We're bidding for a regional plant-protection service's tender: a battery-powered multirotor drone that sprays crops where tractors can't go. It's about 300 a year. The tender scores purchase price and running costs together, so aim for a middle-priced machine. The tank must take 16.5 L and be sprayed out in four minutes or less. It has to fly on the service's own packs, used as a pair: each 22.2 V, 22 Ah, 65 x 200 x 90 mm and 2.55 kg. I want at least six minutes' hover with a full tank, and lift half as large again as the full weight for gusts. It should hold its height over the crop, see obstacles ahead and work at dusk.

Crews are two people with a pickup. Ready to fly but with the tank empty, it must weigh under 30 kg. It takes off from a flat trailer deck 2.2 m square, with nothing over the edge, and travels in a bay 1.2 x 1.0 m and 0.6 m high. Filling and rinsing are done at a mixing station, away from the electrics. One person in gloves must change liquid and batteries, and get the machine ready for the road, without tools. Nothing may drip on the crew while they do it.

The spray side uses standard 110-degree flat-fan tips in quarter-turn caps, and every line must stand 5 bar when a tip blocks. Expect pesticide, dust and a wash with a hose each evening. It must take a firm landing with a full tank, at twice its weight. The service's depots do their own repairs, so they must be able to replace a damaged arm with hand tools. Processes and suppliers are up to you.

## Design

### What a full tank asks for

I budget 24.8 kg empty with batteries. My sum of the parts is nearer 27.0 kg, so I size for 27.0 + 16.5 = 43.5 kg, or 427 N. Hover takes 107 N a rotor.

- **Full throttle:** 191 N a rotor, 764 N in all.
- **Landing at 2 g:** 854 N on the skids.
- **Spraying:** 16.5 L in 4 min is 4.1 L/min.

### Four rotors, folding arms, tank on top

| Choice | Taken | Alternative at the brief's limits | Why it loses |
|---|---|---|---|
| Rotors | Four | Six on a ring in 2.2 m, 100 mm apart: 2.1 m² of disc | The four taken sweep 2.5 m²; six need 1.08 times the power, and two more arms and motors |
| Transport | Arms fold level, 120° | Fixed arms, folding blades | 1,164 mm across the motors; the bay is 1,000 |
| Fold direction | Sideways | Down | The outer arm is 358 mm long and its axis only 318 mm above ground |
| Tank | Lifts out upward | Between the skids, 300 x 300 mm | 183 mm high under a body at 288; leaves 105 mm for outlet and pumps, and the crew kneels |

The rotors are 885 mm across on a 1,060 mm square. They sweep 1,945 mm, with 175 mm between discs. Four rotors can't survive the loss of one; I chose them for fewer arms and motors, and it must never fly over people. Whether the service can keep the distances below must still be asked. The flight controller must hold it to 6 m/s and 5 m above ground, inside a boundary that the pilot sets at least 70 m from anyone; the crew stands as far off at take-off and landing. When one motor fails, it must stop the other three within 0.5 s. At worst they push it sideways at full throttle with the tank empty, at 3 x 191 / 24.8 = 23.1 m/s². In that time they can add 11.6 m/s and carry it 5.9 m. It then falls for 1.0 s at 17.6 m/s, which is 17.7 m, and slides 31.4 m at a friction of 0.5. With 1.2 m for the rotors that makes 56.2 m. Whether the gyro shows a failure soon enough for the half second is to be tested.

### Hover power and the motors

Ideal power is 107^1.5 / √(2 x 1.225 x 0.615) = 0.90 kW a rotor. At 70% rotor and 80% drive efficiency, four draw 6.4 kW, or 145 A at 44.4 V. Pumps and electronics add up to 4 A. Using 80% of 22 Ah gives 7.1 min.

Hover needs about 4 N m a rotor. The direct-drive motor gives 4.7 N m continuously at 55 A and 10 N m briefly at 120 A. Full throttle needs about 7 N m, so it is for gusts only. There is no reducer. Two sealed 6001 bearings carry the 12 mm shaft; 191 N is small against their roughly 5 kN rating.

Each blade pivots on an 8 mm shoulder seated in both hub and hub plate. Its root carries about 3 kN; beside the eye about 150 mm² is left, so 20 MPa on average. The eye's edge sees at least four times that, still to be set against fatigue in moist PA6-GF30. Pressure in the eye is 3,000 / (8 x 8.4) = 45 MPa, which needs a spin test.

### Arms that fold without loading the pin

The tubes are 35 x 1.5 mm. The worst section is at the rear root clamp: 191 N x 0.588 m = 112 N m, over 1,268 mm³, gives 89 MPa in 6061-T6. The clamps stand between floor plate and deck, 50 mm apart, so the plates take this moment and the plastic body doesn't.

At the fold the moment is 191 x 0.298 = 57 N m. A knurled union nut, M46 x 1.5, draws two faces together, and play round the 5 mm pin keeps flight load off it. Disc springs brake the open arm. Hand tightening gives only about 1 kN, while keeping the faces fully shut would take about 8 kN. At full throttle, and already in hover, the nut therefore carries part of the moment, and I expect some fretting; whether its lip and thread last must be worked out. Vibration could also unscrew it in flight, so each nut needs a sprung catch that a gloved hand can free, and the joint a long vibration test at hover thrust, with full throttle only in bursts.

The need for that catch is still missed. Plain notches won't do: with 24 round the nut, one step is 15°, or 0.06 mm along the thread. Hand tightening stretches the nut by only a few thousandths of a millimetre, so turning back to the nearest notch would slacken it. I still have to work out a catch that holds at any angle, or a joint with more spring in it, and the force that frees it in gloves.

### Tank, valve and nine tips

The tank's sump drops through a well in the body and plugs into a receiver. A pin there lifts a sprung poppet by 8 mm. Two studs under the tank snap into one sprung slide, which covers each head by 2.5 mm and opens with a 4.5 mm press. A collar and gutter wall the well off from the electronics.

Two pumps of 2.5 L/min feed four twin nozzles under the motors and one under the belly. Nine tips at 0.55 L/min make 5 L/min at 2.6 bar. A link joins the pump outlets, so all tips see one pressure. An anti-drip valve shuts each stalk and the belly nozzle.

### Materials and processes at 300 a year

| Pieces | Material | Process | What it asks of the shape |
|---|---|---|---|
| Body | PA6 | Rotomoulded, routed | Even 3 mm wall, draft |
| Tank | HDPE | Rotomoulded | 3.2 mm wall; necks and stud bosses welded on |
| Floor plate; deck | 7075-T6; 5052-H32 | Laser | Flat, 2 mm |
| Cradle, brackets, battery carrier | 5052-H32 | Laser, bent | 2 mm inside radius |
| Clamps, mounts, hubs, controller housings | 6061-T6 | Milled | Access from few sides |
| Hinge halves, union nuts, bells | 6061-T6 | Turned, some milled | Round sections |
| Landing frames | 6061-T6 | Tube bent in T4, then aged | One plane |
| Blades | PA6-GF30 | Injection moulded | Fluted root |
| Shafts, studs, nozzle inserts | Stainless 303 | Turned | Bar work |
| Outlet, poppet, receiver | Acetal | Turned | Drilled ports |
| Twin nozzle bodies | Acetal | Moulded over inserts | Drafted bores |
| Pod, bus block, controller case | PA12 | Nylon powder printing | No tool |

Rotomoulding makes the two large hollow pieces without an injection tool that 300 a year would hardly repay.

### Bought parts, current and hoses

I buy stators, magnet rings, speed controllers, bearings, pumps, valves, tips, caps, fittings, connectors and sensors. Two radars, a camera, headlights and a satellite receiver cover height, obstacles, dusk and position.

The packs sit in series behind a 500 A fuse and a blind-mate plug. Two 20 x 3 mm copper bars feed the arms: 149 / 60 = 2.5 A/mm² in hover. Each arm carries two 5 mm power leads, a signal lead and an 8 mm hose inside its tube, through a 23 mm hinge bore. The leads lie in loose coils that give slack for folding.

### Building it and opening it again

Clamps go on the floor plate, and that into the body. Legs, cradle, nose bracket and bus bars follow, then arms, motors and boards. The deck closes it. Propellers, batteries and tank come last.

To replace an arm, a depot removes 32 deck screws, unplugs leads and hose, cuts the silicone at the arm's mouth and loosens two screws in the clamp.

### Check against the brief

| Target | Verdict |
|---|---|
| 16.5 L | Estimated 16.6 L to the brim; almost no spare, to be tested; wall and shrinkage must be reckoned in before the mould is made, and the spine raised if it falls short |
| Sprayed out in 4 min | Met by pump and tip ratings: 3.3 min |
| 6 min hover | 7.1 min calculated; to be tested |
| Lift 1.5 times weight | 764 / 427 = 1.8, short-time; to be tested |
| Under 30 kg | Met at the 24.8 kg budget and the 27.0 kg estimate; to be weighed |
| 2.2 m deck | Met: 1,945 mm |
| Bay 1.2 x 1.0 x 0.6 m | Met: about 1.01 x 0.90 x 0.49 m folded |
| The service's packs | Two fit: 131 mm across, in a carrier 136 mm wide inside. Full throttle draws 145 x (191 / 107)^1.5 + 4 = 350 A; the service must say if they give that |
| Height, obstacles, dusk | Sensors and lamps fitted; to be tested |
| Filling away from electrics; no tools | Met without tools: tank and carrier lift or slide out, arms fold by hand; grip in gloves, and one person seating a full tank of over 16.5 kg, to be tested |
| No drips | To be tested: the spigot's seal leaves its bore after 10 mm of lift, and the poppet shuts after 8. With the seal 3 mm higher on the spigot, it would leave after 7, before the poppet shuts. Whether liquid left in the hollow poppet drips is also to be tested; if so, the outlet needs a cap |
| Standard tips and caps | Met: nine 110-015 tips in quarter-turn caps |
| 5 bar | Pumps rated for it; whole circuit to be tested |
| Dust, pesticide, hosing | Seals and potting provided; to be tested. Packs and battery plug hang uncovered: the plug needs a cover, and so do the packs unless the service's are sealed |
| 2 g landing | About 105 MPa in the front legs from sideways bending alone, against 276 MPa yield; fore-and-aft bending to be added; to be tested by dropping |
| Arm replaced with hand tools | Met, but slow |
| 300 a year, middle price | Processes suit the volume; price and running costs not worked out, and the bid needs both |

The lowest nozzle caps hang only 22 mm above ground. That suits the flat deck, not stubble; I have to ask whether crews ever land in the field.

Open points, not yet in the model that follows; they hold up its release:

- Catches on the arms' nuts
- A cover for the battery plug, and for the packs unless they are sealed

design.py (build123d, millimetres) builds the pieces and their assembly, and ends with product, the parts list, where each made piece names the folder of its shop programs. Its other words: bodies: what moves as one, the first standing still; joins: how the copies of a body hold; joints: a tree, each at 0 in the pose drawn; stops: copies that meet at the end of a range; springs: their two ends; cables: drawn only; order: each copy with the way it comes from, and how far; show: about six seconds of the product at work; window: a spring in windows of both bodies; bends: pressed aside as the other moves; carries: the load of its use; yearly: how many are made in a year; spec: the ratings, loads, sizes and flows of such a product; drives: what moves each axis; tools: tool points with their payload; balances: it walks, flies, swims or balances. Part 1 of 4:

FILE: design.py
"""Four-rotor crop-spraying drone with a 16.5 L top tank and folding arms. The nose points to -y; +x is the craft's left."""

import functools
import math

from build123d import *


# Layout
ROTOR_XY = 530
ARM_Z, ARM_ANGLE = 318, 41.5
QUARTERS = {"front left": (1, -1), "rear left": (1, 1), "rear right": (-1, 1), "front right": (-1, -1)}
ROTOR_POSE = (90, 97, 87, 91)  # each hub's angle to its arm
CLEAR = {3: 3.4, 4: 4.5, 5: 5.5, 6: 6.6}
PITCH = {3: 0.5, 4: 0.7, 5: 0.8, 6: 1}
CLINCH_HOLE = {3: 4.2, 4: 5.4}
SHEET, RUBBER, FOAM_T = 2, 2, 1.4  # sheet is bent to an inside radius of its thickness; 2 mm foam is squeezed to FOAM_T

# Body. Its plan is x, y and corner radius, from nose to tail.
BODY_PLAN = [(52, -316, 110), (136, -252, 110), (169, -168, 90), (126, -50, 200), (136, 205, 220), (42, 388, 44)]
BODY_Z, BODY_TOP, BODY_WALL = 288, 343, 3
BODY_DRAFT, BODY_ROUND = (14, 4), (14, 6)  # below and above the arms' axes
HATCH_INSET, FLOOR_INSET, DECK_INSET, HEAD_ROOM = 19, 20, 5, 9
STUB_U, STUB_D, STUB_BLEND = (-575, -377), (47, 43), 8  # u runs outward along an arm, from its motor's axis
FLOOR_Z = BODY_Z + BODY_WALL
FLOOR_TOP, DECK_TOP, RIM_Z = FLOOR_Z + SHEET, BODY_TOP + SHEET, BODY_TOP - FOAM_T
RIM_SEAL = (8, 18)  # its edges, from the outline inward
WELL_Y, WELL = -80, (144, 164, 32)
COLLAR_BORE, COLLAR_SPIGOT, COLLAR_OUT, COLLAR_RIM = 1, 2, 4, 6.5  # the collar that walls the well off from the electronics: its faces, from the well's edge outward
COLLAR_WALL, COLLAR_DRAFT, COLLAR_PLAY = COLLAR_OUT - COLLAR_BORE, 1, 0.3
GUTTER, GUTTER_Z, GUTTER_DRAIN = (194, 18, 8), 333, 40  # under the latch's openings; it drains into the well
POSTS = [(sx * x, y) for x, y in ((52, -272), (101, -26), (52, 262), (27, 345)) for sx in (1, -1)]
PADS = [(sx * x, y) for x, y in ((60, -256), (101, -42), (60, 246)) for sx in (1, -1)]
HOSE_X, HOSE_Y = 92, {-1: -62, 1: -2}  # where the front and the rear hoses pass the floor
NOSE_WAY, SENSOR_WAY = (0, -226), (62, 21)  # cable ways through the floor
NOSE_GROMMET, LEAD_GROMMET, HOSE_GROMMET, GROMMET_ROOM = (25, 19, 31), (16, 10, 21), (14, 8, 19), 10  # hole, bore and flange; the body stands clear of them
GROMMET_LIP = 2
FLOOR_SPACER, SPACER_SEAT = (8, 4.3, BODY_WALL), 7.95  # the brackets' screws tighten on metal, not on the body

# Arms
TUBE_D, TUBE_WALL = 35, 1.5
ROOT_U = {-1: -560, 1: -606}  # the front and the rear root clamps
ROOT = (36, 57, BODY_TOP - FLOOR_TOP)
ROOT_BOLTS = [(u, v) for u in (-12, 12) for v in (-20, 20)]
ROOT_SLIT, PINCH_V, PINCH_Z, ROOT_TAP, LEAD_IN = 2, 22, 12, 9.5, 0.5
ROOT_STOP = (31, 3)  # the shoulder that a tube is pushed against: its bore and its length
KEY_SCREW, KEY_POINT, KEY_HOLE, KEY_Z = (6, 10), (4, 3), 4.1, ROOT[2] / 2 - 0.2  # its dog point clocks the tube in the clamp
FOLD_U, FOLD_RANGE = -298, 120
PIVOT_V, PIVOT_BACK, PIVOT_D, PIVOT_L = 16, 10.5, 5, 22
PIVOT_SEAT, PIVOT_BORE, PIVOT_SINK = PIVOT_D - 0.02, PIVOT_D + 0.1, PIVOT_D + 1  # the tongue's play lets the locked faces carry the load, not the pin
TONGUE_R, TONGUE_H, FORK_H, FORK_DEPTH, LUG_RELIEF = 5, 10, 13.1, 20, 2.4
FOLD_SHIM, FOLD_SPRING, FOLD_SPRINGS = (10, 5.1, 0.5), (10, 5.2, 0.5, 0.25), 4  # nested disc springs, squeezed 0.15 between shims, brake the fold with 2.5 N m
HINGE_BORE, SOCKET_D, SOCKET_BORE = 23, 39, TUBE_D + 0.1
FLANGE_D, FLANGE_L, INNER_L, INNER_SEAT = 44.2, 23, 76, 30
OUTER_L, OUTER_SEAT, NOSE_D, COLLAR_L = 52, 15, 44, 13
LOCK_D, LOCK_PITCH, LOCK_Z, LOCK_TRAVEL = 46, 1.5, (1, COLLAR_L - 1), 36  # M46 x 1.5 on the outer half
SLEEVE_D, SLEEVE_BORE, SLEEVE_LIP, SLEEVE_Z, SLEEVE_THREAD = 51, FLANGE_D + 0.2, SOCKET_D + 0.2, (12, -28), 13
CROSS_BOLTS = (-68, 42)  # from the hinge's faces
CROSS_BUSH, CROSS_HOLE = (6, 4.2, SOCKET_D + 0.4), 6.1  # each bolt tightens on a bush that passes socket and tube
FOLD_GUARD = (HINGE_BORE - 0.1, HINGE_BORE - 0.8, 71)  # a braided sleeve round leads and hose: bonded in the outer half, it slides in the inner and spans the open fold
LOCK_RING, LOCK_GROOVE = (35, 2.4), (35.5, -24, -27)  # an O-ring under the sleeve's lip, squeezed 23%, and its groove
TUBE_END, LEAD_U, LEAD_HOLE = -6, -79, 20
DOWEL_U, DOWEL = -30, (4, 6)  # it clocks the motor mount on its tube

# Motor mount; heights count from the tube's axis
MOUNT_R, MOUNT_TOP, MOUNT_BOTTOM, MOUNT_SPLIT = 32, 22, -36, 0.5
MOUNT_LEAN, MOUNT_FLANK, MOUNT_CORNER = 14, 7, 12  # it flares from the stalk up to the motor, and its flanks close in along the arm
MOUNT_IN, SADDLE_IN, MOUNT_OUT, SADDLE_RAMP = -50, -94, 36, 16  # the saddle's underside rises toward its inner end
RECESS_END = 36  # the screws' heads lie in notches that are open to the flanks
MOUNT_BOLTS, MOUNT_SEAT, MOUNT_TAP, MOUNT_HEAD_ROOM = [(u, v) for u in (-36, -12, 12) for v in (-22.5, 22.5)], -5.5, 12, 8
MOTOR_BOLTS = [(u, v) for u in (-14, 14) for v in (-14, 14)]
MOTOR_SEAT, MOTOR_HEAD_ROOM, MOTOR_TAP, PILOT_D, PILOT_H = 18, 8, 10, 32, 2
ESC_TAP, STALK_TAP, STALK_SEAT = 8.5, 13.5, 18.2
KEEL_POCKET = (-25, 22, 26, 31)  # place, length, width and depth
ELBOW_WAY = (-3.75, 36.5, 16)  # place, length and width of the slot that passes the stalk's elbow
ESC_FRONT, ESC_H, ESC_LEAN, ESC_CORNER, ESC_ROUND = -45, 23, 12, 12, 6
ESC_U, ESC_ROOM, ESC_BOLT_V, ESC_EAR, ESC_HEAD_ROOM = -72, (42, 34, 18), 22.5, 5, 6
PHASE_WAY, PHASE_Z, PHASE_NOTCH = 13, 33, 15
PHASE_BUSH = (PHASE_WAY - 0.1, 12, 10)  # it keeps the motor's leads off the edges of their way
CAP_D, CAP_L, CAP_SPIGOT = 38, 24, 20

# Motor: a 96 x 16 stator in a 104 bell, on two 6001 bearings
BEARING = (12, 28, 8)
BEARING_Z, BEARING_SEAT, BEARING_WAIST = (27, 64.5), BEARING[1] - 0.02, 24
BASE_D, BASE_CONE, BASE_TOP, POST_D, POST_FOOT = 98, 46, 49, 40, 46
BASE_RECESS = ((88, POST_FOOT, 42), (73, 50, 26))  # outside, inside and floor of each step
STATOR_D, STATOR_Z, STATOR_H = 96, 53, 16
TEETH, TOOTH_W, TOOTH_SHOE, YOKE_D = 36, 3.8, (1, 6), 70  # the core is a stack of insulated 0.2 laminations
CORE_WINDOWS, CORE_WINDOW_R, CORE_WINDOW_D = 12, 27.5, 9
WINDING_R, WINDING, WINDING_END = 41, (7.8, 11), 2.5  # a coil's middle, its outer width and its length along the tooth, and how far it stands out of the core
PHASE_U, PHASE_PAD = -30, (8, 13)  # the potted pad where the three leads meet the winding
MAGNETS, MAGNET_W, AIR_GAP = 42, 6.2, 0.4
MOTOR_D, RING_BORE, RING_Z, RING_TOP = 104, 100, 51, 71
BELL_UNDER, BELL_TOP = 73.5, 82
BELL_BORE = STATOR_D + 1  # the spigot stands outside the stator's teeth
AIR_INLET_ANGLES, AIR_INLET_D, AIR_INLET_Z = range(-135, 180, 45), 9, 32  # in the base's cone, under the windings
AIR_SLOTS, AIR_SLOT_R, AIR_SLOT_W = 18, (39, 59), 10  # under the bell's rim, 2.5 high; the lands between them throw the air out
SHAFT_D, SHAFT_END, SHAFT_HEAD, CIRCLIP_GROOVE = BEARING[0], 23.5, (17.95, 3), (11.5, 1.1)  # DIN 471

# Propeller
HUB_BOSS, HUB_UNDER, HUB_TOP, HUB_W, HUB_RIB, HUB_BORE = 48, 90, 98, 28, 16, 18
HUB_BOLTS = [(x, y) for x in (-10, 10) for y in (-12, 12)]
HUB_POST, HUB_PLATE, SHOULDER_BORE = 8.5, 5, 8.02
SHOULDER = (8, 20)  # a blade screw's shoulder is seated in the hub and in its plate
BLADE_PIVOT, BLADE_BORE, BLADE_ROOT, BLADE_RANGE = 38, 8.2, 8.4, 120
WASHER_T, WAVE_T, WAVE_GAP = 1, 0.5, 0.75  # nylon washers under and over the blade, then a wave washer that presses in any gap up to 0.9
BLADE_Z = HUB_TOP + WASHER_T + BLADE_ROOT / 2
FORK_TOP = HUB_TOP + 2 * WASHER_T + BLADE_ROOT + WAVE_GAP
SHOULDER_SEAT = SHOULDER[1] - (FORK_TOP - HUB_TOP) - HUB_PLATE
# radius, chord ahead of and behind the blade's axis, pitch angle, edge thickness ahead and behind, rise of the back and of the face
BLADE_ROWS = [(66, 14, 14, 0, BLADE_ROOT, BLADE_ROOT, 0, 0), (80, 16, 22, 4, 6.4, 5.6, 0.7, 0.6), (105, 20, 39, 18, 4.2, 2.4, 4.2, 2.3), (140, 22, 45, 19, 2.4, 1.2, 4.8, 2.3),
              (200, 21, 39, 14, 2.2, 1.1, 4.2, 1.7), (280, 17, 30, 10, 1.9, 1, 3.2, 1.2), (360, 13, 22, 8, 1.6, 1, 2.3, 0.8), (425, 9, 15, 7, 1.4, 1, 1.5, 0.5), (442.5, 4, 9, 6, 1.2, 1, 0.7, 0.2)]
FLUTE_W, FLUTE_X, FLUTE_Y = 1.6, (6.5, 68), ((9, 11), (3, 2), (-3, -9), (-9, -21))  # where the flutes start and end, and each one's place in the shank and at its end
FLUTE_SKIN = (4.4, 4.4, 3.8, 3.4, 3.4, 4, 5, 6.5)  # what stays over them: at the eye, then at each of the blade's first stations

# Spray stalks
STALK_U, STALK_D, STALK_BORE, STALK_L, STALK_THREAD = 5, 14, 8, 150, 10
STALK_PITCH, STALK_CUT, STALK_DEPTH, STALK_NUT = 1, 12, 22, (17, 2.5)  # M14 x 1; a stalk is turned to aim its nozzles, then locked by its nut
STALK_NOSE, NOSE_SEAT, NOSE_ROOM = (11.9, 11), 12, 2  # its nose seals sideways in the socket, at any heading
STALK_SEAL, STALK_GROOVE = (9.5, 1.5), (9.6, -2, -4)  # the nose's O-ring, squeezed 20%, and its groove
STALK_BOSS, STALK_FLANGE, STALK_SOCKET = (18, 15), (36, 4), (20, 34)
STALK_BOLTS = [(14.5 * math.cos(math.radians(a)), 14.5 * math.sin(math.radians(a))) for a in (0, 120, 240)]
G18, G14 = (9.73, 0.907), (13.16, 1.337)  # G1/8 and G1/4 ports
VALVE_L, NOZZLE_HEADING = 52, 22  # how far each stalk is turned from the craft's x
TWIN_D, TWIN_FORK, TWIN_ANGLE, BRANCH_L = 22, 18, 45, 34
BRANCH_D, LUG_D, LUG_SPAN, LUG_BACK = 18, 4, 22, 5  # each branch has the two lugs of a quarter-turn bayonet cap
INSERT_D, BRANCH_BORE = 17, (11.6, 12.6)
TIP_FLANGE, TIP_D, TIP_FLATS = (15, 2), 11.2, 8  # a standard flat-fan tip
FAN_ANGLE = 70  # the cap keys the fan this far out of the branches' plane: it spreads from 19 to 71 degrees aside, and none of it rises
NOZZLE_CAP, NOZZLE_ROUNDS, NOZZLE_FLUTES = (36, 21.5, 2.5), (8, 3), 10

# Tank. Its facets span five creases, given at each station from nose to tail: the floor's edge (x, y), the widest line, the shoulder and the spine's foot (x, y, z), and the spine's edge (x, y).
# The widest line arches over each arm, and the cheek under it is undercut for the hands that lift the tank.
TANK_Z, TANK_WALL, TANK_ROUND = DECK_TOP + 5, 3.2, 8
TANK_ROWS = [((36, -318), (37, -320, 361), (32, -292, 421), (20, -180, 442), (16, -142)),
             ((82, -303), (84, -305, 363), (69, -283, 421), (48, -176, 441), (35, -140)),
             ((113, -272), (121, -281, 392), (98, -260, 423), (70, -163, 437), (49, -133)),
             ((139, -229), (153, -236, 402), (122, -221, 425), (83, -143, 433), (57, -120)),
             ((159, -183), (170, -185, 386), (135, -178, 421), (89, -120, 429), (61, -104)),
             ((162, -142), (164, -141, 363), (133, -140, 414), (92, -95, 428), (63, -85)),
             ((138, -70), (140, -70, 361), (122, -70, 419), (95, -55, 431), (64, -55)),
             ((131, 10), (133, 10, 361), (120, 10, 424), (96, 10, 433), (65, 10)),
             ((131, 80), (134, 80, 366), (121, 80, 424), (96, 80, 432), (65, 80)),
             ((127, 165), (137, 165, 388), (119, 162, 422), (95, 158, 429), (64, 155)),
             ((114, 242), (119, 244, 377), (101, 233, 417), (83, 219, 425), (59, 205)),
             ((73, 305), (75, 307, 361), (64, 287, 414), (54, 263, 423), (40, 239)),
             ((30, 318), (31, 320, 361), (26, 299, 413), (22, 273, 422), (17, 247))]
TANK_STEPS = 30  # to a side
SPINE_Z, SPINE_SLOPE = 464, 3  # its height amidships; it falls toward the tail
BAFFLE_Y, BAFFLE, BAFFLE_DRAFT = (-210, 105), (130, 14, 42), 3  # two hollow ribs rise from the floor against slosh, and the liquid drains round their ends
SUMP, SUMP_Z, SUMP_DRAFT = (WELL[0] - 3, WELL[1] - 3, WELL[2] - 1.5), 134, 1
GRIP_Y, GRIP, GRIP_Z, GRIP_DRAFT = -62, (36, 112, 16), 436, 7  # the handle recess at its floor
GRIP_LIP, GRIP_LIP_Z = (13, 72, 8), 456  # a lip along one wall for the fingers to hook under
FILLER_Y, FILLER_PAD, FILLER_D, FILLER_PITCH, FILLER_TOP, FILLER_BORE = 157, (106, 462), 80, 3, 479, 64
FILLER_CAP, VENT_D, GASKET_T = (86, 19, 3), 8, 1.7  # 2 mm gaskets, as squeezed
DRAIN_D, DRAIN_PITCH, DRAIN_Z, DRAIN_BORE = 40, 2, 118, 28
FILLER_SEAT, DRAIN_SEAT = 72, 34  # the threaded necks are spin-welded into the tank

# Outlet, poppet and receiver
OUTLET_D, OUTLET_TOP, OUTLET_UNDER, SPIGOT_D, SPIGOT_END = 48, 130, 106, 20, 86
STRAINER_D, STRAINER_PITCH, STRAINER_TOP, SEAT_Z = 24, 1, 151, 110
POPPET_D, POPPET_HEAD, POPPET_LIFT, POPPET_FOOT = 12, 17, 8, 99  # shut, its foot lies 5 inside the spigot
LIFT_PIN, RECEIVER_FLOOR = (10, 8, 20), 84
POPPET_UNDER = SEAT_Z + GASKET_T + POPPET_LIFT
SEAL_Z, SEAL_GROOVE, POPPET_GROOVE = 90, (16.7, 2.7), (11, 2)  # the spigot's seal leaves its bore after 10 of lift, when the poppet has shut
RECEIVER_D, RECEIVER_FLANGE, RECEIVER_PILOT, RECEIVER_END, PORT_Z, PORT_FACE = 36, (56, 7), (28, 104), 63, 74, 16
PORT_SPOT, PORT_STEPS = 20, ((G14[0], 9), (11.8, 12), (8, PORT_FACE))  # the thread, its core and the way in: diameter and depth
RECEIVER_BOLTS = [(23 * math.cos(math.radians(a)), 23 * math.sin(math.radians(a))) for a in (90, 210, 330)]

# Tank latch
LATCH_Y, STUD_X, STUD_NECK, STUD_HEAD, STUD_TIP, STUD_PLAY, STUD_L, TOMMY_HOLE = 30, 88, 9.5, 15, 335, 1, 10, 2.5
BOSS_D, BOSS_H, BOSS_TAPER, BOSS_EDGE = 24, 16, math.tan(math.radians(5)), 1.5  # a tapered boss is spin-welded into each of two blind sockets that are moulded in the tank's floor
TANK_INSERT = (10, 1.5, 14)  # it is screwed into the boss: its outer thread, pitch and length
LATCH_W, LATCH_WAIST, LATCH_X, LATCH_TAB_Z, LATCH_TRAVEL = 36, 30, (-113, 137), 316, 4.5
KEEPER, KEEPER_OFFSET, DECK_HOLE = (23, 21), 6.5, 17  # shut, the slide lies 2.5 over each head; pressed, 2 clear of it
GUIDE_BORE, GUIDE_LEAD = 22, 1.5  # a head passes even if the tank leans
GUIDE, GUIDE_GRID, GUIDE_WAY, GUIDE_SINK = (38, 50, 4.6), (13, 20), (LATCH_WAIST + 0.6, SHEET + 0.3), (6, 2)
LATCH_SPRING = (6, 0.7, 22)  # outside, wire and fitted length

# Landing gear
LEG_D, LEG_WALL, LEG_LEAN, LEG_RAKE = 16, 2.5, 29, 39
SKID_X, SKID_Z, LEG_Y, LEG_BENDS = 261, 13, (-255, 192), (110, 55)
LEG_RISE = (BODY_Z - SKID_Z) / math.cos(math.radians(LEG_LEAN))
LEG_TILT = math.degrees(math.acos(math.cos(math.radians(LEG_LEAN)) * math.cos(math.radians(LEG_RAKE))))
LEG_SEAT, LEG_MOUTH, SOCKET_W, SOCKET_TAIL, SOCKET_T = 15, 44, 24, 23, 12
SOCKET_EDGE, SOCKET_SEAT = 1.5, LEG_D + 0.1
SOCKET_BOLTS = [(-17.5, -6), (-17.5, 6)]
LEG_BLOCK_X, LEG_BLOCK, LEG_WINDOW_PLAY, LEG_TAP = -16, (18, 25, 8.5), 0.3, 9.5  # a block over each socket leads its moment into floor plate and deck
BLOCK_RELIEF = (-19, 19.5)  # place and radius of the hollow that clears a rear arm's tube
BOOT_Y, BOOT_L, BOOT_BORE = (-228, 299), 44, 15

# Pump cradle, nose bracket and battery carrier
CRADLE_Y, CRADLE_Z, CRADLE_LIPS, CRADLE_W = (-166, 8), 100, (-190, 34), (114, 60)  # as wide as the pumps, then a strap under the sump
CRADLE_BOLTS = [(sx * x, y) for x, y in ((44, -180), (41, 22)) for sx in (1, -1)]
STAY_W, STAY_Z = 98, 116
STAY_BOLTS = [(20, STAY_Z), (-20, STAY_Z)]
PUMP_X, PUMP_Z, PUMP_FOOT, PUMP_REACH, PUMP_OUT, PUMP_IN = 29, 217, (56, 86), 28, 62, 10
PUMP_BOLTS = [(x, z) for x in (-21, 21) for z in (-35, 35)]
PUMP_PAD = ((*PUMP_FOOT, 4), (28, 54, 6))  # its outline and its window
PUMP_Y = CRADLE_Y[0] - GASKET_T
HOSE_D, LINK_L = 8, 42  # all hoses and push-in fittings are 8 mm
MANIFOLD_Y, MANIFOLD_Z, SPLITTER_X, OUTLET_PITCH = PUMP_Y - PUMP_OUT, 246, 67, 15
FLOW_L, FORK_TILT = 52, 40  # the flow meter stands out to the right, and the fork on it points forward and up
LEVEL_Z = 165
NOSE_Y, NOSE_W, NOSE_TAPER, NOSE_LIP, NOSE_BOLTS = -262, (92, 40), (248, 196), -241, [(-34, -250), (34, -250)]
BELLY_Y, BELLY_Z, BELLY_HEADING, ADAPTER_L = -200, 144, 164, 20  # the belly nozzle hangs from the nose bracket's floor
FLOOR_BOLTS = [(x, BELLY_Z - 13) for x in (10, -10)]  # they tie that floor to the cradle
POD, POD_ROUND, POD_WALL = (104, 38, 36), 9, 2
POD_BOLTS, POD_BOSS, POD_PILOT = [(sx * 16.5, sz * 11) for sx in (1, -1) for sz in (1, -1)], 7, (2.3, 10)
CAMERA_Z, LAMP_X, EYE, LENS_D = 263, 33, (25, 28), 18  # camera and headlights share one size of case
RADAR, RADAR_ROUNDS, RADAR_Z, RADAR_BOLT_X = (76, 58, 12), (12, 4), 185, 14
EYE_BOLTS, EYE_LEAD_Z = [(7.5, 4), (-7.5, 4)], CAMERA_Z - 6  # on the backs of camera and headlights
ALTIMETER_Y, ALTIMETER, ALTIMETER_BOLT_X = 308, (92, 63, 6), 38
PACK, PACK_Y, PACK_X = (65, 200, 90), 162, 33
TRAY_Y, TRAY_Z, TRAY_TOP, TRAY_W, TRAY_LIP, TRAY_TAB = (50, 286), 184, 279, 140, 84, 128
LIP_TAPER, HAND_Z, HAND_SLOT = (4, 20), 228, (90, 26)
STRAP_W, STRAP_T = 18, 1.5
RAIL_X, RAIL_Y, RAIL, RAIL_BOLTS = 80, 148, (13, 240, 18), (-95, -62, 62, 95)
RAIL_LEDGE, RAIL_LEAD = 15, 3  # the lips are laid on open ledges, and chamfers lead them into the slots

# Main supply
PLUG_Z, PLUG_FACE, PLUG, PLUG_GRID = 255, 26, (68, 50), (28, 18)
POLE_X, CONTACT_Z, CONTACT, GUIDE_PIN_X, GUIDE_PIN = 13, 248, (12, 15), 27, (6, 22)  # the tapered guide pins enter 7 before the contacts
FUSE_Z, FUSE, FUSE_BOLT_X = 206, (76, 30, 18), 31
BAR, BAR_Y, BAR_Z, BAR_END, BAR_FOOT, TERMINAL_Z = (20, 3), 20.5, FLOOR_TOP + 6, 115, 263, 271
BUS_Y, BUS, BUS_WALL, BUS_BOOT, BUS_WAY = 65, (52, 105, 18), 2, (50, 10, 3), (52, 12, 4)
BUS_BOLTS = [(31, 103), (-31, 103)]
OUTLET_Y = {"front left": 55, "rear left": 87, "rear right": 103, "front right": 71}  # each arm's socket on the bars
ARM_SOCKET, ARM_PLUG, ARM_PIN_X, ARM_PIN = (42, 14, 15), (42, 14, 12), 5.5, (7, 10)
SENSOR_Y, CURRENT_SENSOR = 35, (22, 16, 10)

# Boards, aerials and mast
BOARD, BOARD_BOLTS = (76, 62, 1.6), [(x, y) for x in (-33, 33) for y in (-26, 26)]  # both boards
POWER_Y, CONTROL_Y = 152, 226
POWER_PLUGS = {"supply": (0, -24), "left pump": (20, -25), "right pump": (-20, -25), "lamps": (32, -10), "video": (-32, -10), "controller": (0, 26)}
GEL_PAD, GEL_PADS, CONTROL_TRAY = (10, 10, 6), [(x, CONTROL_Y + y) for x in (-23, 23) for y in (-25, 25)], (80, 66, 6)  # the flight controller floats on them at about 24 Hz
CONTROL_PLUGS = {"front left": (20, -25), "rear left": (10, -25), "rear right": (-10, -25), "front right": (-20, -25), "power": (0, -15), "flow": (31, -10),
                 "level": (-31, -10), "radar": (31, 8), "video": (-31, 8), "altimeter": (14, 25), "satellite": (-8, 25), "battery": (-20, 25)}
STANDOFF_H, BOARD_CORNER, BOARD_HOLE, CASE_H, CASE_WALL = 8, 4, 3.2, 8, 1.5
POWER_Z, CONTROL_Z = FLOOR_Z + STANDOFF_H, FLOOR_TOP + GEL_PAD[2] + STANDOFF_H
VIDEO_Y, VIDEO = -190, (60, 40, 18)
AERIALS, AERIAL, AERIAL_STUD, AERIAL_HOLES = [(108, -100), (-108, -100)], (10, 108), (6.35, 0.706, 6), (6.5, 12)  # they hang below the metal plates, on 1/4-36 studs
MAST_Y, MAST_D, MAST_BORE, MAST_SEAT, PUCK_Z, PUCK = 354, 8, 5, 8, 436, (62, 15)
MAST_STUD = (10, 1, 9)  # M10 x 1 and its length

UP, DOWN = (Align.CENTER, Align.CENTER, Align.MIN), (Align.CENTER, Align.CENTER, Align.MAX)
FLIP = Rot(180, 0, 0)
ALONG = Plane.YZ.location  # lays a piece's z along an arm


def on(point, axis=(0, 0, 1), x=None):
    return Plane(origin=point, x_dir=x or ((0, 1, 0) if axis[0] else (1, 0, 0)), z_dir=axis).location


def level(points, z):
    return [(x, y, z) for x, y in points]


def upright(points, z):
    return [Pos(x, y, z) for x, y in points]


def inverted(points, z):
    return [Pos(x, y, z) * FLIP for x, y in points]


def bore(places, d, depth):
    """Holes from each place along its -z."""
    with Locations(*places):
        Cylinder(d / 2, depth, align=DOWN, mode=Mode.SUBTRACT)


def tapped(places, d, depth):
    """Blind tapped holes, drilled two pitches deeper."""
    bore(places, d, depth)
    bore(places, d - PITCH[d], depth + 2 * PITCH[d])


def half_section(outside, inside=None):
    """The section of a round piece, from its outside and its bore as (radius, z), both from the top down."""
    with BuildSketch(Plane.XZ) as section:
        Polygon(*outside, *(inside or [(0, outside[0][1]), (0, outside[-1][1])])[::-1], align=None)
    return section.sketch


def turned(outside, inside=None):
    with BuildPart() as piece:
        revolve(half_section(outside, inside), Axis.Z)
    return piece.part


def tube(d, inner, length):
    with BuildPart() as piece:
        Cylinder(d / 2, length, align=UP)
        Hole(inner / 2)
    return piece.part


def bent(path, plane, thickness=SHEET):
    """The section of sheet whose middle follows the path, with its bends."""
    with BuildSketch(plane) as section:
        with BuildLine():
            FilletPolyline(*path, radius=1.5 * thickness)
            offset(amount=thickness / 2, side=Side.BOTH)
        make_face()
        for end, before in ((path[0], path[1]), (path[-1], path[-2])):
            with Locations(Location(end, math.degrees(math.atan2(end[1] - before[1], end[0] - before[0])))):
                Rectangle(thickness, thickness, align=(Align.MIN, Align.CENTER), mode=Mode.SUBTRACT)
    return section.sketch


def groove_plan(d, z):
    """What a groove round the z axis takes away, down to d."""
    with BuildSketch(Plane.XY.offset(z)) as plan:
        Circle(d)
        Circle(d / 2, mode=Mode.SUBTRACT)
    return plan.sketch


def even(rows, count):
    """Rows at even steps, on curves that pass through the given ones and never overshoot them."""
    steps = [math.hypot(b[0] - a[0], max(abs(v - u) for u, v in zip(a[1:], b[1:]))) for a, b in zip(rows, rows[1:])]
    rates = [[(v - u) / h for u, v in zip(a, b)] for a, b, h in zip(rows, rows[1:], steps)]
    slopes = [rates[0], *([2 * p * q / (p + q) if p * q > 0 else 0 for p, q in zip(a, b)] for a, b in zip(rates, rates[1:])), rates[-1]]
    out = []
    for i in range(count):
        s, k = i * sum(steps) / (count - 1), 0
        while k < len(steps) - 1 and s > steps[k]:
            s, k = s - steps[k], k + 1
        t, h = s / steps[k], steps[k]
        out.append([(1 + 2 * t) * (1 - t) ** 2 * a + t * (1 - t) ** 2 * h * p + t * t * (3 - 2 * t) * b + t * t * (t - 1) * h * q for a, b, p, q in zip(rows[k], rows[k + 1], slopes[k], slopes[k + 1])])
    return out


def flat_place(place):
    return place.position.X, place.position.Y


# Each arm's frame: at its motor's axis on the tube's axis, x outward
SIDES = list(QUARTERS.values())
ARMS = [on((sx * ROTOR_XY, sy * ROTOR_XY, ARM_Z), x=(sx * math.cos(math.radians(ARM_ANGLE)), sy * math.sin(math.radians(ARM_ANGLE)), 0)) for sx, sy in SIDES]
ROOTS = [arm * Pos(ROOT_U[sy], 0) for arm, (sx, sy) in zip(ARMS, SIDES)]
HINGES = [arm * Pos(FOLD_U, 0) * ALONG for arm in ARMS]
LEG_X = SKID_X - LEG_RISE * math.sin(math.radians(LEG_LEAN))
LEGS = [on((sx * LEG_X, LEG_Y[sy > 0], BODY_Z), x=(sx * math.sin(math.radians(LEG_LEAN)), sy * math.tan(math.radians(LEG_RAKE)), 0)) for sx, sy in SIDES]
FRAME_BOLTS = [flat_place(root * Pos(p)) for root in ROOTS for p in ROOT_BOLTS] + POSTS
LEG_BOLTS = [flat_place(leg * Pos(p)) for leg in LEGS for p in SOCKET_BOLTS]
RAIL_HOLES = [(sx * RAIL_X, RAIL_Y + y) for sx in (1, -1) for y in RAIL_BOLTS]
ALTIMETER_BOLTS = [(sx * ALTIMETER_BOLT_X, ALTIMETER_Y) for sx in (1, -1)]
POWER_POSTS, CONTROL_POSTS = ([(x, middle + y) for x, y in BOARD_BOLTS] for middle in (POWER_Y, CONTROL_Y))
STUDS = [(STUD_X, LATCH_Y), (-STUD_X, LATCH_Y)]
GUIDE_HOLES = [(sx * GUIDE_GRID[0], sy * GUIDE_GRID[1]) for sx, sy in SIDES]
GUIDE_BOLTS = [(x + u, y + v) for x, y in STUDS for u, v in GUIDE_HOLES]
LEAD_WAYS = [SENSOR_WAY, (-SENSOR_WAY[0], SENSOR_WAY[1]), (0, ALTIMETER_Y)]
HOSE_WAYS = [(sx * HOSE_X, HOSE_Y[sy]) for sx, sy in SIDES]
SPACED_BOLTS = CRADLE_BOLTS + NOSE_BOLTS + RAIL_HOLES
# The holes that pass both the floor plate and the body's floor: their places, and their diameter in each
FLOOR_HOLES = [(ALTIMETER_BOLTS, CLEAR[3], CLEAR[3]), (SPACED_BOLTS, CLEAR[4], SPACER_SEAT), (AERIALS, *AERIAL_HOLES),
               *[(places, size[0], size[0] + GROMMET_ROOM) for places, size in (([NOSE_WAY], NOSE_GROMMET), (LEAD_WAYS, LEAD_GROMMET), (HOSE_WAYS, HOSE_GROMMET))]]


# ---- Centre body


def body_plan(inset, z=0):
    """The body's outline, moved inward by inset."""
    corners = BODY_PLAN + [(-x, y, r) for x, y, r in BODY_PLAN[::-1]]
    with BuildSketch(Plane.XY.offset(z)) as plan:
        with BuildLine():
            FilletPolyline(*[c[:2] for c in corners], radius=[c[2] for c in corners], close=True)
        make_face()
        if inset:
            offset(amount=-inset)
    return plan.sketch


def grown(size, by):
    """A rounded rectangle's sizes, with its edge moved outward."""
    return size[0] + 2 * by, size[1] + 2 * by, size[2] + by


def well_plan(by, z=0, parts=("well",)):
    """The tank's well, its gutter and the gutter's drain, with their edges moved outward."""
    with BuildSketch(Plane.XY.offset(z)) as plan:
        if "well" in parts:
            with Locations((0, WELL_Y)):
                RectangleRounded(*grown(WELL, by))
        with Locations((0, LATCH_Y)):
            if "gutter" in parts:
                RectangleRounded(*grown(GUTTER, by))
            if "drain" in parts:
                Rectangle(GUTTER_DRAIN + 2 * by, LATCH_Y - WELL_Y, align=(Align.CENTER, Align.MAX))
    return plan.sketch


WELL_PARTS = ("well", "gutter", "drain")


def floor_ways(in_body):
    with BuildSketch() as ways:
        add(well_plan(COLLAR_SPIGOT + COLLAR_PLAY))
        with Locations((0, BAR_Y)):
            RectangleRounded(*BUS_WAY)
        for places, *sizes in FLOOR_HOLES:
            with Locations(*places):
                Circle(sizes[in_body] / 2)
        if in_body:
            with Locations(*[Pos(0, 0, -BODY_Z) * leg * Pos(LEG_BLOCK_X, 0) for leg in LEGS]):
                RectangleRounded(*grown(LEG_BLOCK, LEG_WINDOW_PLAY))
    return ways.sketch


@functools.cache
def body_skin(wall=0, run_out=0):
    """The hull with its four tapered arm stubs; with a wall, the room inside. The stubs are moulded longer by run_out."""
    with BuildPart() as skin:
        waist = body_plan(wall, ARM_Z)
        extrude(waist, ARM_Z - BODY_Z - wall, dir=(0, 0, -1), taper=BODY_DRAFT[0])
        extrude(waist, RIM_Z - ARM_Z - wall, taper=BODY_DRAFT[1])
        fillet(skin.faces().sort_by(Axis.Z)[0].edges(), BODY_ROUND[0] - wall)
        fillet(skin.faces().sort_by(Axis.Z)[-1].edges(), BODY_ROUND[1] - wall)
        length = STUB_U[1] - STUB_U[0]
        end = STUB_D[1] - (STUB_D[0] - STUB_D[1]) * run_out / length
        with Locations(*[arm * Pos(STUB_U[0], 0) * ALONG * Rot(0, 0, 45) for arm in ARMS]):
            Cone(STUB_D[0] / 2 - wall, end / 2 - wall, length + run_out, align=UP)
        fillet(skin.edges(Select.NEW), STUB_BLEND + wall)
    return skin.part


def make_body():
    # The stubs' mouths and the cable ways are stopped with silicone once tubes and leads are in
    skin, room = body_skin(), body_skin(BODY_WALL, 1)
    with BuildPart() as body:
        add(skin)
        add(room, mode=Mode.SUBTRACT)
        extrude(body_plan(HATCH_INSET, RIM_Z + 1), -BODY_WALL - 2, mode=Mode.SUBTRACT)
        extrude(Pos(0, 0, BODY_Z - 1) * floor_ways(in_body=True), BODY_WALL + 2, mode=Mode.SUBTRACT)
        bore(level(FRAME_BOLTS, FLOOR_Z + 1), HEAD_ROOM, BODY_WALL + 2)  # room for the heads under the floor plate
    return body.part


def make_floor_plate():
    with BuildPart() as plate:
        extrude(body_plan(FLOOR_INSET), SHEET)
        extrude(floor_ways(in_body=False), SHEET, mode=Mode.SUBTRACT)
        bore(level(FRAME_BOLTS, SHEET), CLEAR[4], SHEET)
        bore(level(LEG_BOLTS, SHEET), CLEAR[5], SHEET)
        bore(level(POWER_POSTS + BUS_BOLTS, SHEET), CLINCH_HOLE[3], SHEET)
        with BuildSketch():  # lightening windows under the boards
            with Locations((0, POWER_Y), (0, CONTROL_Y)):
                RectangleRounded(52, 36, 10)
        extrude(amount=SHEET, mode=Mode.SUBTRACT)
    return plate.part


def make_rim_seal():
    # Closed-cell foam between the body's rim and the deck
    with BuildPart() as seal:
        extrude(body_plan(RIM_SEAL[0]), RUBBER)
        extrude(body_plan(RIM_SEAL[1]), RUBBER, mode=Mode.SUBTRACT)
    return seal.part


def collar_form(by, foot, floor):
    """The collar's outside or the room in it, drafted from the rim down: the well to its foot, gutter and drain to their rounded floor."""
    with BuildPart() as form:
        extrude(well_plan(by, RIM_Z, WELL_PARTS[1:]), RIM_Z - floor, dir=(0, 0, -1), taper=COLLAR_DRAFT)
        fillet(form.edges().group_by(Axis.Z)[0], COLLAR_WALL / 2 + by - COLLAR_BORE)
        extrude(well_plan(by, RIM_Z), RIM_Z - foot, dir=(0, 0, -1), taper=COLLAR_DRAFT)
    return form.part


def make_well_collar():
    # Bonded into the floor plate and sealed against the deck: what runs off the tank leaves through the well
    outside, room = collar_form(COLLAR_OUT, FLOOR_TOP, GUTTER_Z - COLLAR_WALL), collar_form(COLLAR_BORE, BODY_Z, GUTTER_Z)
    with BuildPart() as collar:
        add(outside)
        extrude(well_plan(COLLAR_SPIGOT, FLOOR_TOP), FLOOR_TOP - BODY_Z, dir=(0, 0, -1), taper=COLLAR_DRAFT)
        extrude(well_plan(COLLAR_RIM, RIM_Z, WELL_PARTS), -SHEET)
        add(room, mode=Mode.SUBTRACT)
    return collar.part


def make_well_seal():
    with BuildPart() as seal:
        extrude(well_plan(COLLAR_RIM, 0, WELL_PARTS), RUBBER)
        extrude(well_plan(COLLAR_BORE, 0, WELL_PARTS), RUBBER, mode=Mode.SUBTRACT)
    return seal.part


def spring_window():
    """The latch spring's window, with a tang at each end that enters the coil."""
    with BuildSketch() as window:
        with Locations((0, LATCH_Y)):
            Rectangle(LATCH_SPRING[2], LATCH_SPRING[0] + 1)
            with GridLocations(LATCH_SPRING[2], 0, 2, 1):
                Rectangle(6, 2, mode=Mode.SUBTRACT)
    return window.sketch


def make_deck():
    with BuildPart() as deck:
        with BuildSketch():
            add(body_plan(DECK_INSET))
            with Locations((0, WELL_Y)):
                RectangleRounded(*WELL, mode=Mode.SUBTRACT)
            add(spring_window(), mode=Mode.SUBTRACT)
        extrude(amount=SHEET)
        bore(level(FRAME_BOLTS, SHEET), CLEAR[4], SHEET)
        bore(level(LEG_BOLTS, SHEET), CLEAR[5], SHEET)
        bore(level(GUIDE_BOLTS, SHEET), CLINCH_HOLE[3], SHEET)
        bore(level(STUDS, SHEET), DECK_HOLE, SHEET)
        bore([(0, MAST_Y, SHEET)], 10.5, SHEET)
    return deck.part


def make_root_clamp():
    length, width, height = ROOT
    with BuildPart() as clamp:
        with BuildSketch():
            RectangleRounded(length, width, 6)
        extrude(amount=height / 2, both=True)
        with Locations(ALONG):
            Hole(ROOT_STOP[0] / 2)
        bore([Pos(length / 2, 0) * ALONG], TUBE_D, length - ROOT_STOP[1])
        chamfer([e for e in clamp.edges().filter_by(GeomType.CIRCLE) if e.radius > 10 and abs(e.center().X) > length / 2 - 1], LEAD_IN)
        bore([(0, 0, height / 2)], KEY_SCREW[0], height / 2)
        with Locations((0, width / 2)):
            Box(length, width / 2, ROOT_SLIT, mode=Mode.SUBTRACT)
        with BuildSketch(Plane.XY.offset(PINCH_Z)):
            with Locations((0, PINCH_V + 5)):
                SlotCenterToCenter(10, 10, rotation=90)
        extrude(amount=height, mode=Mode.SUBTRACT)
        bore([(0, PINCH_V, PINCH_Z)], CLEAR[5], PINCH_Z)
        bore([(0, PINCH_V, 0)], 5, height)
        for side in (1, -1):
            tapped([on((u, v, side * height / 2), (0, 0, side)) for u, v in ROOT_BOLTS], 4, ROOT_TAP)
    return clamp.part




def inner_tube_length(end):
    return FOLD_U - INNER_SEAT - ROOT_U[end] + ROOT[0] / 2 - ROOT_STOP[1]


def key_hole(end):
    return on((0, -TUBE_D / 2, FOLD_U - INNER_SEAT - ROOT_U[end]), (0, -1, 0))


def make_inner_tube(end):
    """From the hinge inward, for the front (-1) or the rear (1)."""
    with BuildPart() as piece:
        add(tube(TUBE_D, TUBE_D - 2 * TUBE_WALL, inner_tube_length(end)))
        with Locations(on((0, 0, -CROSS_BOLTS[0] - INNER_SEAT), (1, 0, 0))):
            Hole(CROSS_HOLE / 2)
        bore([key_hole(end)], KEY_HOLE, TUBE_D / 2)
    return piece.part


OUTER_TUBE_L = TUBE_END - FOLD_U - OUTER_SEAT
LEAD_PLACE, DOWEL_PLACE = (on((0, TUBE_D / 2, u - FOLD_U - OUTER_SEAT), (0, 1, 0)) for u in (LEAD_U, DOWEL_U))


def make_outer_tube():
    with BuildPart() as piece:
        add(tube(TUBE_D, TUBE_D - 2 * TUBE_WALL, OUTER_TUBE_L))
        with Locations(on((0, 0, CROSS_BOLTS[1] - OUTER_SEAT), (1, 0, 0))):
            Hole(CROSS_HOLE / 2)
        bore([LEAD_PLACE], LEAD_HOLE, TUBE_D / 2)
        bore([DOWEL_PLACE], KEY_HOLE, TUBE_D / 2)
    return piece.part


INNER_HINGE = ([(FLANGE_D / 2 - 0.5, 0), (FLANGE_D / 2, -0.5), (FLANGE_D / 2, -FLANGE_L), (SOCKET_D / 2, -FLANGE_L), (SOCKET_D / 2, 0.5 - INNER_L), (SOCKET_D / 2 - 0.5, -INNER_L)],
               [(HINGE_BORE / 2 + 1, 0), (HINGE_BORE / 2, -1), (HINGE_BORE / 2, 1 - INNER_SEAT), (HINGE_BORE / 2 + 1, -INNER_SEAT), (SOCKET_BORE / 2, -INNER_SEAT), (SOCKET_BORE / 2, 0.5 - INNER_L), (SOCKET_BORE / 2 + 0.5, -INNER_L)])


def make_cross_bush():
    return tube(*CROSS_BUSH)


def make_inner_hinge():
    with BuildPart() as hinge:
        revolve(half_section(*INNER_HINGE), Axis.Z)
        extrude(groove_plan(*LOCK_GROOVE[:2]), LOCK_GROOVE[2] - LOCK_GROOVE[1], mode=Mode.SUBTRACT)
        with Locations((FLANGE_D / 2, 0)):
            Box(FLANGE_D, FORK_H, FORK_DEPTH, align=DOWN, mode=Mode.SUBTRACT)
        with BuildSketch(Plane.XZ):  # the lugs fall away where the outer half swings past
            Polygon((PIVOT_V, 0), (FLANGE_D / 2, -LUG_RELIEF), (FLANGE_D / 2, 0), align=None)
        extrude(amount=FLANGE_D, both=True, mode=Mode.SUBTRACT)
        pivot = on((PIVOT_V, FLANGE_D / 2, -PIVOT_BACK), (0, 1, 0))
        bore([pivot], PIVOT_SINK, (FLANGE_D - PIVOT_L) / 2)
        bore([pivot], PIVOT_SEAT, FLANGE_D)
        with Locations(on((0, 0, CROSS_BOLTS[0]), (1, 0, 0))):
            Hole(CROSS_HOLE / 2)
    return hinge.part


TONGUE_Y = (TONGUE_H - FORK_H) / 2  # the tongue lies on the lower lug, with the disc springs over it
OUTER_HINGE = ([(SOCKET_D / 2 - 0.5, OUTER_L), (SOCKET_D / 2, OUTER_L - 0.5), (SOCKET_D / 2, COLLAR_L), (NOSE_D / 2, COLLAR_L), (LOCK_D / 2, LOCK_Z[1]), (LOCK_D / 2, LOCK_Z[0]),
                (NOSE_D / 2, 0), (NOSE_D / 2, -PIVOT_BACK - TONGUE_R)],
               [(SOCKET_BORE / 2 + 0.5, OUTER_L), (SOCKET_BORE / 2, OUTER_L - 0.5), (SOCKET_BORE / 2, OUTER_SEAT), (HINGE_BORE / 2 + 1, OUTER_SEAT), (HINGE_BORE / 2, OUTER_SEAT - 1), (HINGE_BORE / 2, -PIVOT_BACK - TONGUE_R)])


def make_outer_hinge():
    with BuildPart() as hinge:
        revolve(half_section(*OUTER_HINGE), Axis.Z)
        with BuildPart(mode=Mode.SUBTRACT):  # all of the nose but its tongue
            Box(LOCK_D, LOCK_D, 2 * PIVOT_BACK, align=DOWN)
            with BuildSketch(Plane.XZ.offset(-TONGUE_Y)):
                with Locations((PIVOT_V, 0)):
                    SlotCenterToCenter(2 * PIVOT_BACK, 2 * TONGUE_R, rotation=90)
            extrude(amount=TONGUE_H / 2, both=True, mode=Mode.SUBTRACT)
        bore([on((PIVOT_V, TONGUE_H, -PIVOT_BACK), (0, 1, 0))], PIVOT_BORE, 2 * TONGUE_H)
        with Locations(on((0, 0, CROSS_BOLTS[1]), (1, 0, 0))):
            Hole(CROSS_HOLE / 2)
    return hinge.part


LOCK_END = SLEEVE_Z[0] - SLEEVE_THREAD
LOCK_SLEEVE = ([(SLEEVE_D / 2 - 1, SLEEVE_Z[0]), (SLEEVE_D / 2, SLEEVE_Z[0] - 1), (SLEEVE_D / 2, SLEEVE_Z[1] + 6), (SLEEVE_D / 2 - 2.5, SLEEVE_Z[1])],
               [(LOCK_D / 2, SLEEVE_Z[0]), (LOCK_D / 2, LOCK_END), (SLEEVE_BORE / 2, LOCK_END), (SLEEVE_BORE / 2, -FLANGE_L), (SLEEVE_LIP / 2 + 0.5, -FLANGE_L), (SLEEVE_LIP / 2, -FLANGE_L - 0.5), (SLEEVE_LIP / 2, SLEEVE_Z[1])])


def make_lock_sleeve():
    # A knurled union nut: it screws on to the outer half, and its lip behind the inner half's flange draws the two faces together. A greased O-ring brakes it
    return turned(*LOCK_SLEEVE)


def flare(z):
    return z * math.tan(math.radians(MOUNT_LEAN))


def mount_plan(inner, z):
    """The mount's outline at a height: round about the motor, with two flanks that run to its inner end."""
    r, end, s, c = MOUNT_R + flare(z), inner - flare(z), math.sin(math.radians(MOUNT_FLANK)), math.cos(math.radians(MOUNT_FLANK))
    with BuildSketch(Plane.XY.offset(z)) as plan:
        with BuildLine():
            ThreePointArc((-r * s, -r * c), (r, 0), (-r * s, r * c))
            FilletPolyline((-r * s, r * c), (end, (r + end * s) / c), (end, -(r + end * s) / c), (-r * s, -r * c), radius=MOUNT_CORNER + flare(z))
        make_face()
    return plan.sketch


def ramp_end(z):
    """How far inward the saddle reaches at a height on its ramp."""
    return MOUNT_IN - (z - MOUNT_SPLIT) / math.tan(math.radians(SADDLE_RAMP))


def recess_lines(bolts):
    """The recess for each screw's head runs out of its own flank."""
    return [((u, math.copysign(RECESS_END, v)), (u, v)) for u, v in bolts]


def recess_plan(bolts, width, z):
    with BuildSketch(Plane.XY.offset(z)) as plan:
        for end, centre in recess_lines(bolts):
            SlotArc(Edge.make_line(end, centre), width)
    return plan.sketch


ESC_BOLTS = [(ESC_U, ESC_BOLT_V), (ESC_U, -ESC_BOLT_V)]


def make_mount_top():
    with BuildPart() as top:
        loft([mount_plan(SADDLE_IN, z) for z in (MOUNT_SPLIT, MOUNT_TOP)], ruled=True)
        split(bisect_by=Plane.YZ.offset(MOUNT_OUT), keep=Keep.BOTTOM)  # the end cap's seat
        split(bisect_by=Plane((MOUNT_IN, 0, MOUNT_SPLIT)).rotated((0, SADDLE_RAMP, 0)))
        with Locations(ALONG):
            Hole(TUBE_D / 2)
        bore([(0, 0, MOUNT_TOP)], PILOT_D, PILOT_H)
        bore([(LEAD_U, 0, MOUNT_TOP)], LEAD_HOLE, MOUNT_TOP)
        bore([(DOWEL_U, 0, MOUNT_TOP)], DOWEL[0] - 0.02, MOUNT_TOP)
        bore(level(MOTOR_BOLTS, MOUNT_TOP), CLEAR[4], MOUNT_TOP)
        bore(level(MOTOR_BOLTS, MOTOR_SEAT), MOTOR_HEAD_ROOM, MOTOR_SEAT)
        tapped(inverted(MOUNT_BOLTS, MOUNT_SPLIT), 4, MOUNT_TAP)
        tapped(level(ESC_BOLTS, MOUNT_TOP), 3, ESC_TAP)
    return top.part


def keel_pocket():
    with BuildSketch() as plan:
        with Locations((KEEL_POCKET[0], 0)):
            RectangleRounded(*KEEL_POCKET[1:3], 6.5)
    return plan.sketch


def elbow_way():
    with BuildSketch() as plan:
        with Locations((ELBOW_WAY[0], 0)):
            RectangleRounded(*ELBOW_WAY[1:], 4.2)
    return plan.sketch

def make_mount_bottom():
    with BuildPart() as bottom:
        loft([mount_plan(MOUNT_IN, z) for z in (MOUNT_BOTTOM, -MOUNT_SPLIT)], ruled=True)
        with Locations(ALONG):
            Hole(TUBE_D / 2)
        extrude(keel_pocket(), -KEEL_POCKET[3], mode=Mode.SUBTRACT)
        extrude(elbow_way(), MOUNT_BOTTOM, mode=Mode.SUBTRACT)
        bore([(STALK_U, 0, 0)], STALK_SEAT, -MOUNT_BOTTOM)
        bore(level(MOUNT_BOLTS, 0), CLEAR[4], -MOUNT_SEAT)
        extrude(recess_plan(MOUNT_BOLTS, MOUNT_HEAD_ROOM, MOUNT_SEAT), -MOUNT_BOTTOM, dir=(0, 0, -1), mode=Mode.SUBTRACT)
        tapped([on((STALK_U + u, v, MOUNT_BOTTOM), (0, 0, -1)) for u, v in STALK_BOLTS], 3, STALK_TAP)
    return bottom.part


def housing_plan():
    """It continues the saddle's inner end, and stops short of the motor's base."""
    with BuildSketch(Plane.XY.offset(MOUNT_TOP)) as plan:
        add(Pos(0, 0, -MOUNT_TOP) * mount_plan(SADDLE_IN, MOUNT_TOP))
        split(bisect_by=Plane.YZ.offset(ESC_FRONT), keep=Keep.BOTTOM)
        fillet(plan.vertices().group_by(Axis.X)[-1], ESC_CORNER)
    return plan.sketch


def make_controller_housing():
    # The controller is bonded into it, and the rotor's wash cools both
    with BuildPart() as housing:
        extrude(housing_plan(), ESC_H, taper=ESC_LEAN)
        fillet(housing.edges().group_by(Axis.Z)[-1], ESC_ROUND)
        with BuildSketch(Plane((ESC_U, 0, MOUNT_TOP))):
            RectangleRounded(*ESC_ROOM[:2], 4.5)
        extrude(amount=ESC_ROOM[2], mode=Mode.SUBTRACT)
        with Locations((ESC_FRONT, 0, MOUNT_TOP)):  # the motor's leads leave here
            Box(PHASE_WAY, PHASE_WAY, PHASE_NOTCH, align=UP, mode=Mode.SUBTRACT)
        extrude(recess_plan(ESC_BOLTS, ESC_HEAD_ROOM, MOUNT_TOP + ESC_EAR), ESC_H, dir=(0, 0, 1), mode=Mode.SUBTRACT)
        bore(level(ESC_BOLTS, MOUNT_TOP + ESC_EAR), CLEAR[3], ESC_EAR)
    return housing.part


END_CAP = ([(CAP_D / 2 - 7, CAP_L), (CAP_D / 2 - 2, CAP_L - 2), (CAP_D / 2, CAP_L - 6), (CAP_D / 2, 0), (TUBE_D / 2, 0), (TUBE_D / 2, 0.5 - CAP_SPIGOT), (TUBE_D / 2 - 0.5, -CAP_SPIGOT)],
           [(0, CAP_L), (0, CAP_L - 4), (15, CAP_L - 4), (15, -CAP_SPIGOT)])


def make_end_cap():
    return turned(*END_CAP)


# ---- Motor and propeller

POST_TOP, PILOT_Z, BASE_FOOT = BEARING_Z[1] + BEARING[2], MOUNT_TOP - PILOT_H + 0.2, MOUNT_R + flare(MOUNT_TOP)
MOTOR_BASE = ([(POST_D / 2 - 0.5, POST_TOP), (POST_D / 2, POST_TOP - 0.5), (POST_D / 2, STATOR_Z), (POST_FOOT / 2, STATOR_Z), (POST_FOOT / 2, BASE_TOP), (BASE_D / 2, BASE_TOP), (BASE_D / 2, BASE_CONE),
               (BASE_FOOT, MOUNT_TOP), (PILOT_D / 2 - 0.03, MOUNT_TOP), (PILOT_D / 2 - 0.03, PILOT_Z + 0.4), (PILOT_D / 2 - 0.43, PILOT_Z)],
              [(BEARING_SEAT / 2 + 0.5, POST_TOP), (BEARING_SEAT / 2, POST_TOP - 0.5), (BEARING_SEAT / 2, BEARING_Z[1]), (BEARING_WAIST / 2, BEARING_Z[1]), (BEARING_WAIST / 2, BEARING_Z[0] + BEARING[2]),
               (BEARING_SEAT / 2, BEARING_Z[0] + BEARING[2]), (BEARING_SEAT / 2, PILOT_Z + 0.5), (BEARING_SEAT / 2 + 0.5, PILOT_Z)])
BASE_FLARE = (BASE_D / 2 - BASE_FOOT) / (BASE_CONE - MOUNT_TOP)
AIR_INLETS = [Rot(0, 0, angle) * on((BASE_FOOT + BASE_FLARE * (AIR_INLET_Z - MOUNT_TOP), 0, AIR_INLET_Z), (1, 0, -BASE_FLARE)) for angle in AIR_INLET_ANGLES]
PHASE_PLACE, PHASE_DEPTH = on((-BASE_D / 2, 0, PHASE_Z), (-1, 0, 0)), (BASE_D - BASE_RECESS[1][0]) / 2 + 2


def make_motor_base():
    with BuildPart() as base:
        revolve(half_section(*MOTOR_BASE), Axis.Z)
        for d, inner, floor in BASE_RECESS:
            with BuildSketch(Plane.XY.offset(floor)):
                Circle(d / 2)
                Circle(inner / 2, mode=Mode.SUBTRACT)
            extrude(amount=BASE_TOP - floor, mode=Mode.SUBTRACT)
        bore([PHASE_PLACE], PHASE_WAY, PHASE_DEPTH)  # way for the three phase leads
        bore(AIR_INLETS, AIR_INLET_D, AIR_INLET_D + 1)
        tapped([on((u, v, MOUNT_TOP), (0, 0, -1)) for u, v in MOTOR_BOLTS], 4, MOTOR_TAP)
    return base.part


BELL = ([(28, BELL_TOP), (MOTOR_D / 2 - 2, RING_TOP + 6), (MOTOR_D / 2, RING_TOP + 4), (MOTOR_D / 2, RING_TOP), (RING_BORE / 2 - 0.02, RING_TOP), (RING_BORE / 2 - 0.02, RING_TOP - 1.4), (RING_BORE / 2 - 0.42, RING_TOP - 1.8)],
        [(SHAFT_D / 2 + 0.4, BELL_TOP), (SHAFT_D / 2, BELL_TOP - 0.4), (SHAFT_D / 2, BELL_UNDER), (BELL_BORE / 2 - 2, BELL_UNDER), (BELL_BORE / 2, BELL_UNDER - 2), (BELL_BORE / 2, RING_TOP - 1.8)])


def make_bell():
    with BuildPart() as bell:
        revolve(half_section(*BELL), Axis.Z)
        with BuildSketch(Plane.XY.offset(BELL_UNDER)):
            with PolarLocations(sum(AIR_SLOT_R) / 2, AIR_SLOTS):
                Rectangle(AIR_SLOT_R[1] - AIR_SLOT_R[0], AIR_SLOT_W)
        extrude(amount=RING_Z - BELL_UNDER, mode=Mode.SUBTRACT)
        bore(level(HUB_BOLTS, BELL_TOP), 4, BELL_TOP)
    return bell.part


GROOVE_Z, SHAFT_SEAT = (BEARING_Z[0] - CIRCLIP_GROOVE[1], BEARING_Z[0]), SHAFT_D + 0.03
SHAFT = [(SHAFT_HEAD[0] / 2 - 0.5, BELL_TOP + SHAFT_HEAD[1]), (SHAFT_HEAD[0] / 2, BELL_TOP + SHAFT_HEAD[1] - 0.5), (SHAFT_HEAD[0] / 2, BELL_TOP), (SHAFT_SEAT / 2, BELL_TOP), (SHAFT_SEAT / 2, BELL_UNDER + 0.5),
         (SHAFT_D / 2, BELL_UNDER), (SHAFT_D / 2, SHAFT_END + 0.6), (SHAFT_D / 2 - 0.6, SHAFT_END)]


def make_motor_shaft():
    with BuildPart() as shaft:
        revolve(half_section(SHAFT), Axis.Z)
        with BuildSketch(Plane.XY.offset(GROOVE_Z[0])):
            Circle(SHAFT_D)
            Circle(CIRCLIP_GROOVE[0] / 2, mode=Mode.SUBTRACT)
        extrude(amount=CIRCLIP_GROOVE[1], mode=Mode.SUBTRACT)
    return shaft.part


PIVOTS = [(BLADE_PIVOT, 0), (-BLADE_PIVOT, 0)]


def hub_plan(middle, width=HUB_W):
    with BuildSketch() as plan:
        SlotCenterToCenter(2 * BLADE_PIVOT, width)
        Circle(middle / 2)
        fillet([v for v in plan.vertices() if abs(v.X) < middle / 2 - 1], 8)
    return plan.sketch


def make_hub():
    with BuildPart() as hub:
        extrude(Pos(0, 0, HUB_UNDER) * hub_plan(HUB_BOSS), HUB_TOP - HUB_UNDER)
        extrude(Pos(0, 0, BELL_TOP) * hub_plan(HUB_BOSS - 2, HUB_RIB), HUB_UNDER - BELL_TOP)  # the rib takes the blade screws' whole thread
        with Locations(*level(HUB_BOLTS, HUB_TOP)):  # the posts carry the plate and stop the blades
            Cylinder(HUB_POST / 2, FORK_TOP - HUB_TOP, align=UP)
        bore([(0, 0, HUB_TOP)], HUB_BORE, HUB_TOP)
        bore(level(HUB_BOLTS, FORK_TOP), CLEAR[4], FORK_TOP)
        bore(level(PIVOTS, HUB_TOP), SHOULDER_BORE, SHOULDER_SEAT)
        bore(level(PIVOTS, HUB_TOP), 6, HUB_TOP)
    return hub.part


def make_hub_plate():
    with BuildPart() as plate:
        with BuildSketch():
            add(hub_plan(HUB_BOSS - 4))
            SlotOverall(52, 8, mode=Mode.SUBTRACT)
        extrude(amount=HUB_PLATE)
        bore(level(HUB_BOLTS, HUB_PLATE), CLEAR[4], HUB_PLATE)
        bore(level(PIVOTS, HUB_PLATE), SHOULDER_BORE, HUB_PLATE)
    return plate.part


BLADE_NOSE = 0.5  # how far the rounded edges stand out


def blade_section(radius, ahead, behind, angle, thick_ahead, thick_behind, back, face):
    """A cambered section with rounded edges, sheared to its pitch angle; x counts from the pivot."""
    def at(y, z):
        return Vector(radius - BLADE_PIVOT, y, z + y * math.tan(math.radians(angle)))
    a, b = ahead - BLADE_NOSE, BLADE_NOSE - behind
    sides = [[at(a, s * thick_ahead / 2), at(a + 0.2 * (b - a), s * thick_ahead / 2 + 1.7 * rise), at(a + 0.6 * (b - a), s * thick_behind / 2 + rise), at(b, s * thick_behind / 2)] for s, rise in ((1, back), (-1, face))]
    edges = [at(y, 0) + Vector(0, out) for y, out in ((b, -2 * BLADE_NOSE), (a, 2 * BLADE_NOSE))]
    return Wire([Edge.make_bezier(*sides[0]), Edge.make_bezier(sides[0][3], edges[0], sides[1][3]), Edge.make_bezier(*sides[1][::-1]), Edge.make_bezier(sides[1][0], edges[1], sides[0][0])])


BLADE_STATIONS = even(BLADE_ROWS, 50)
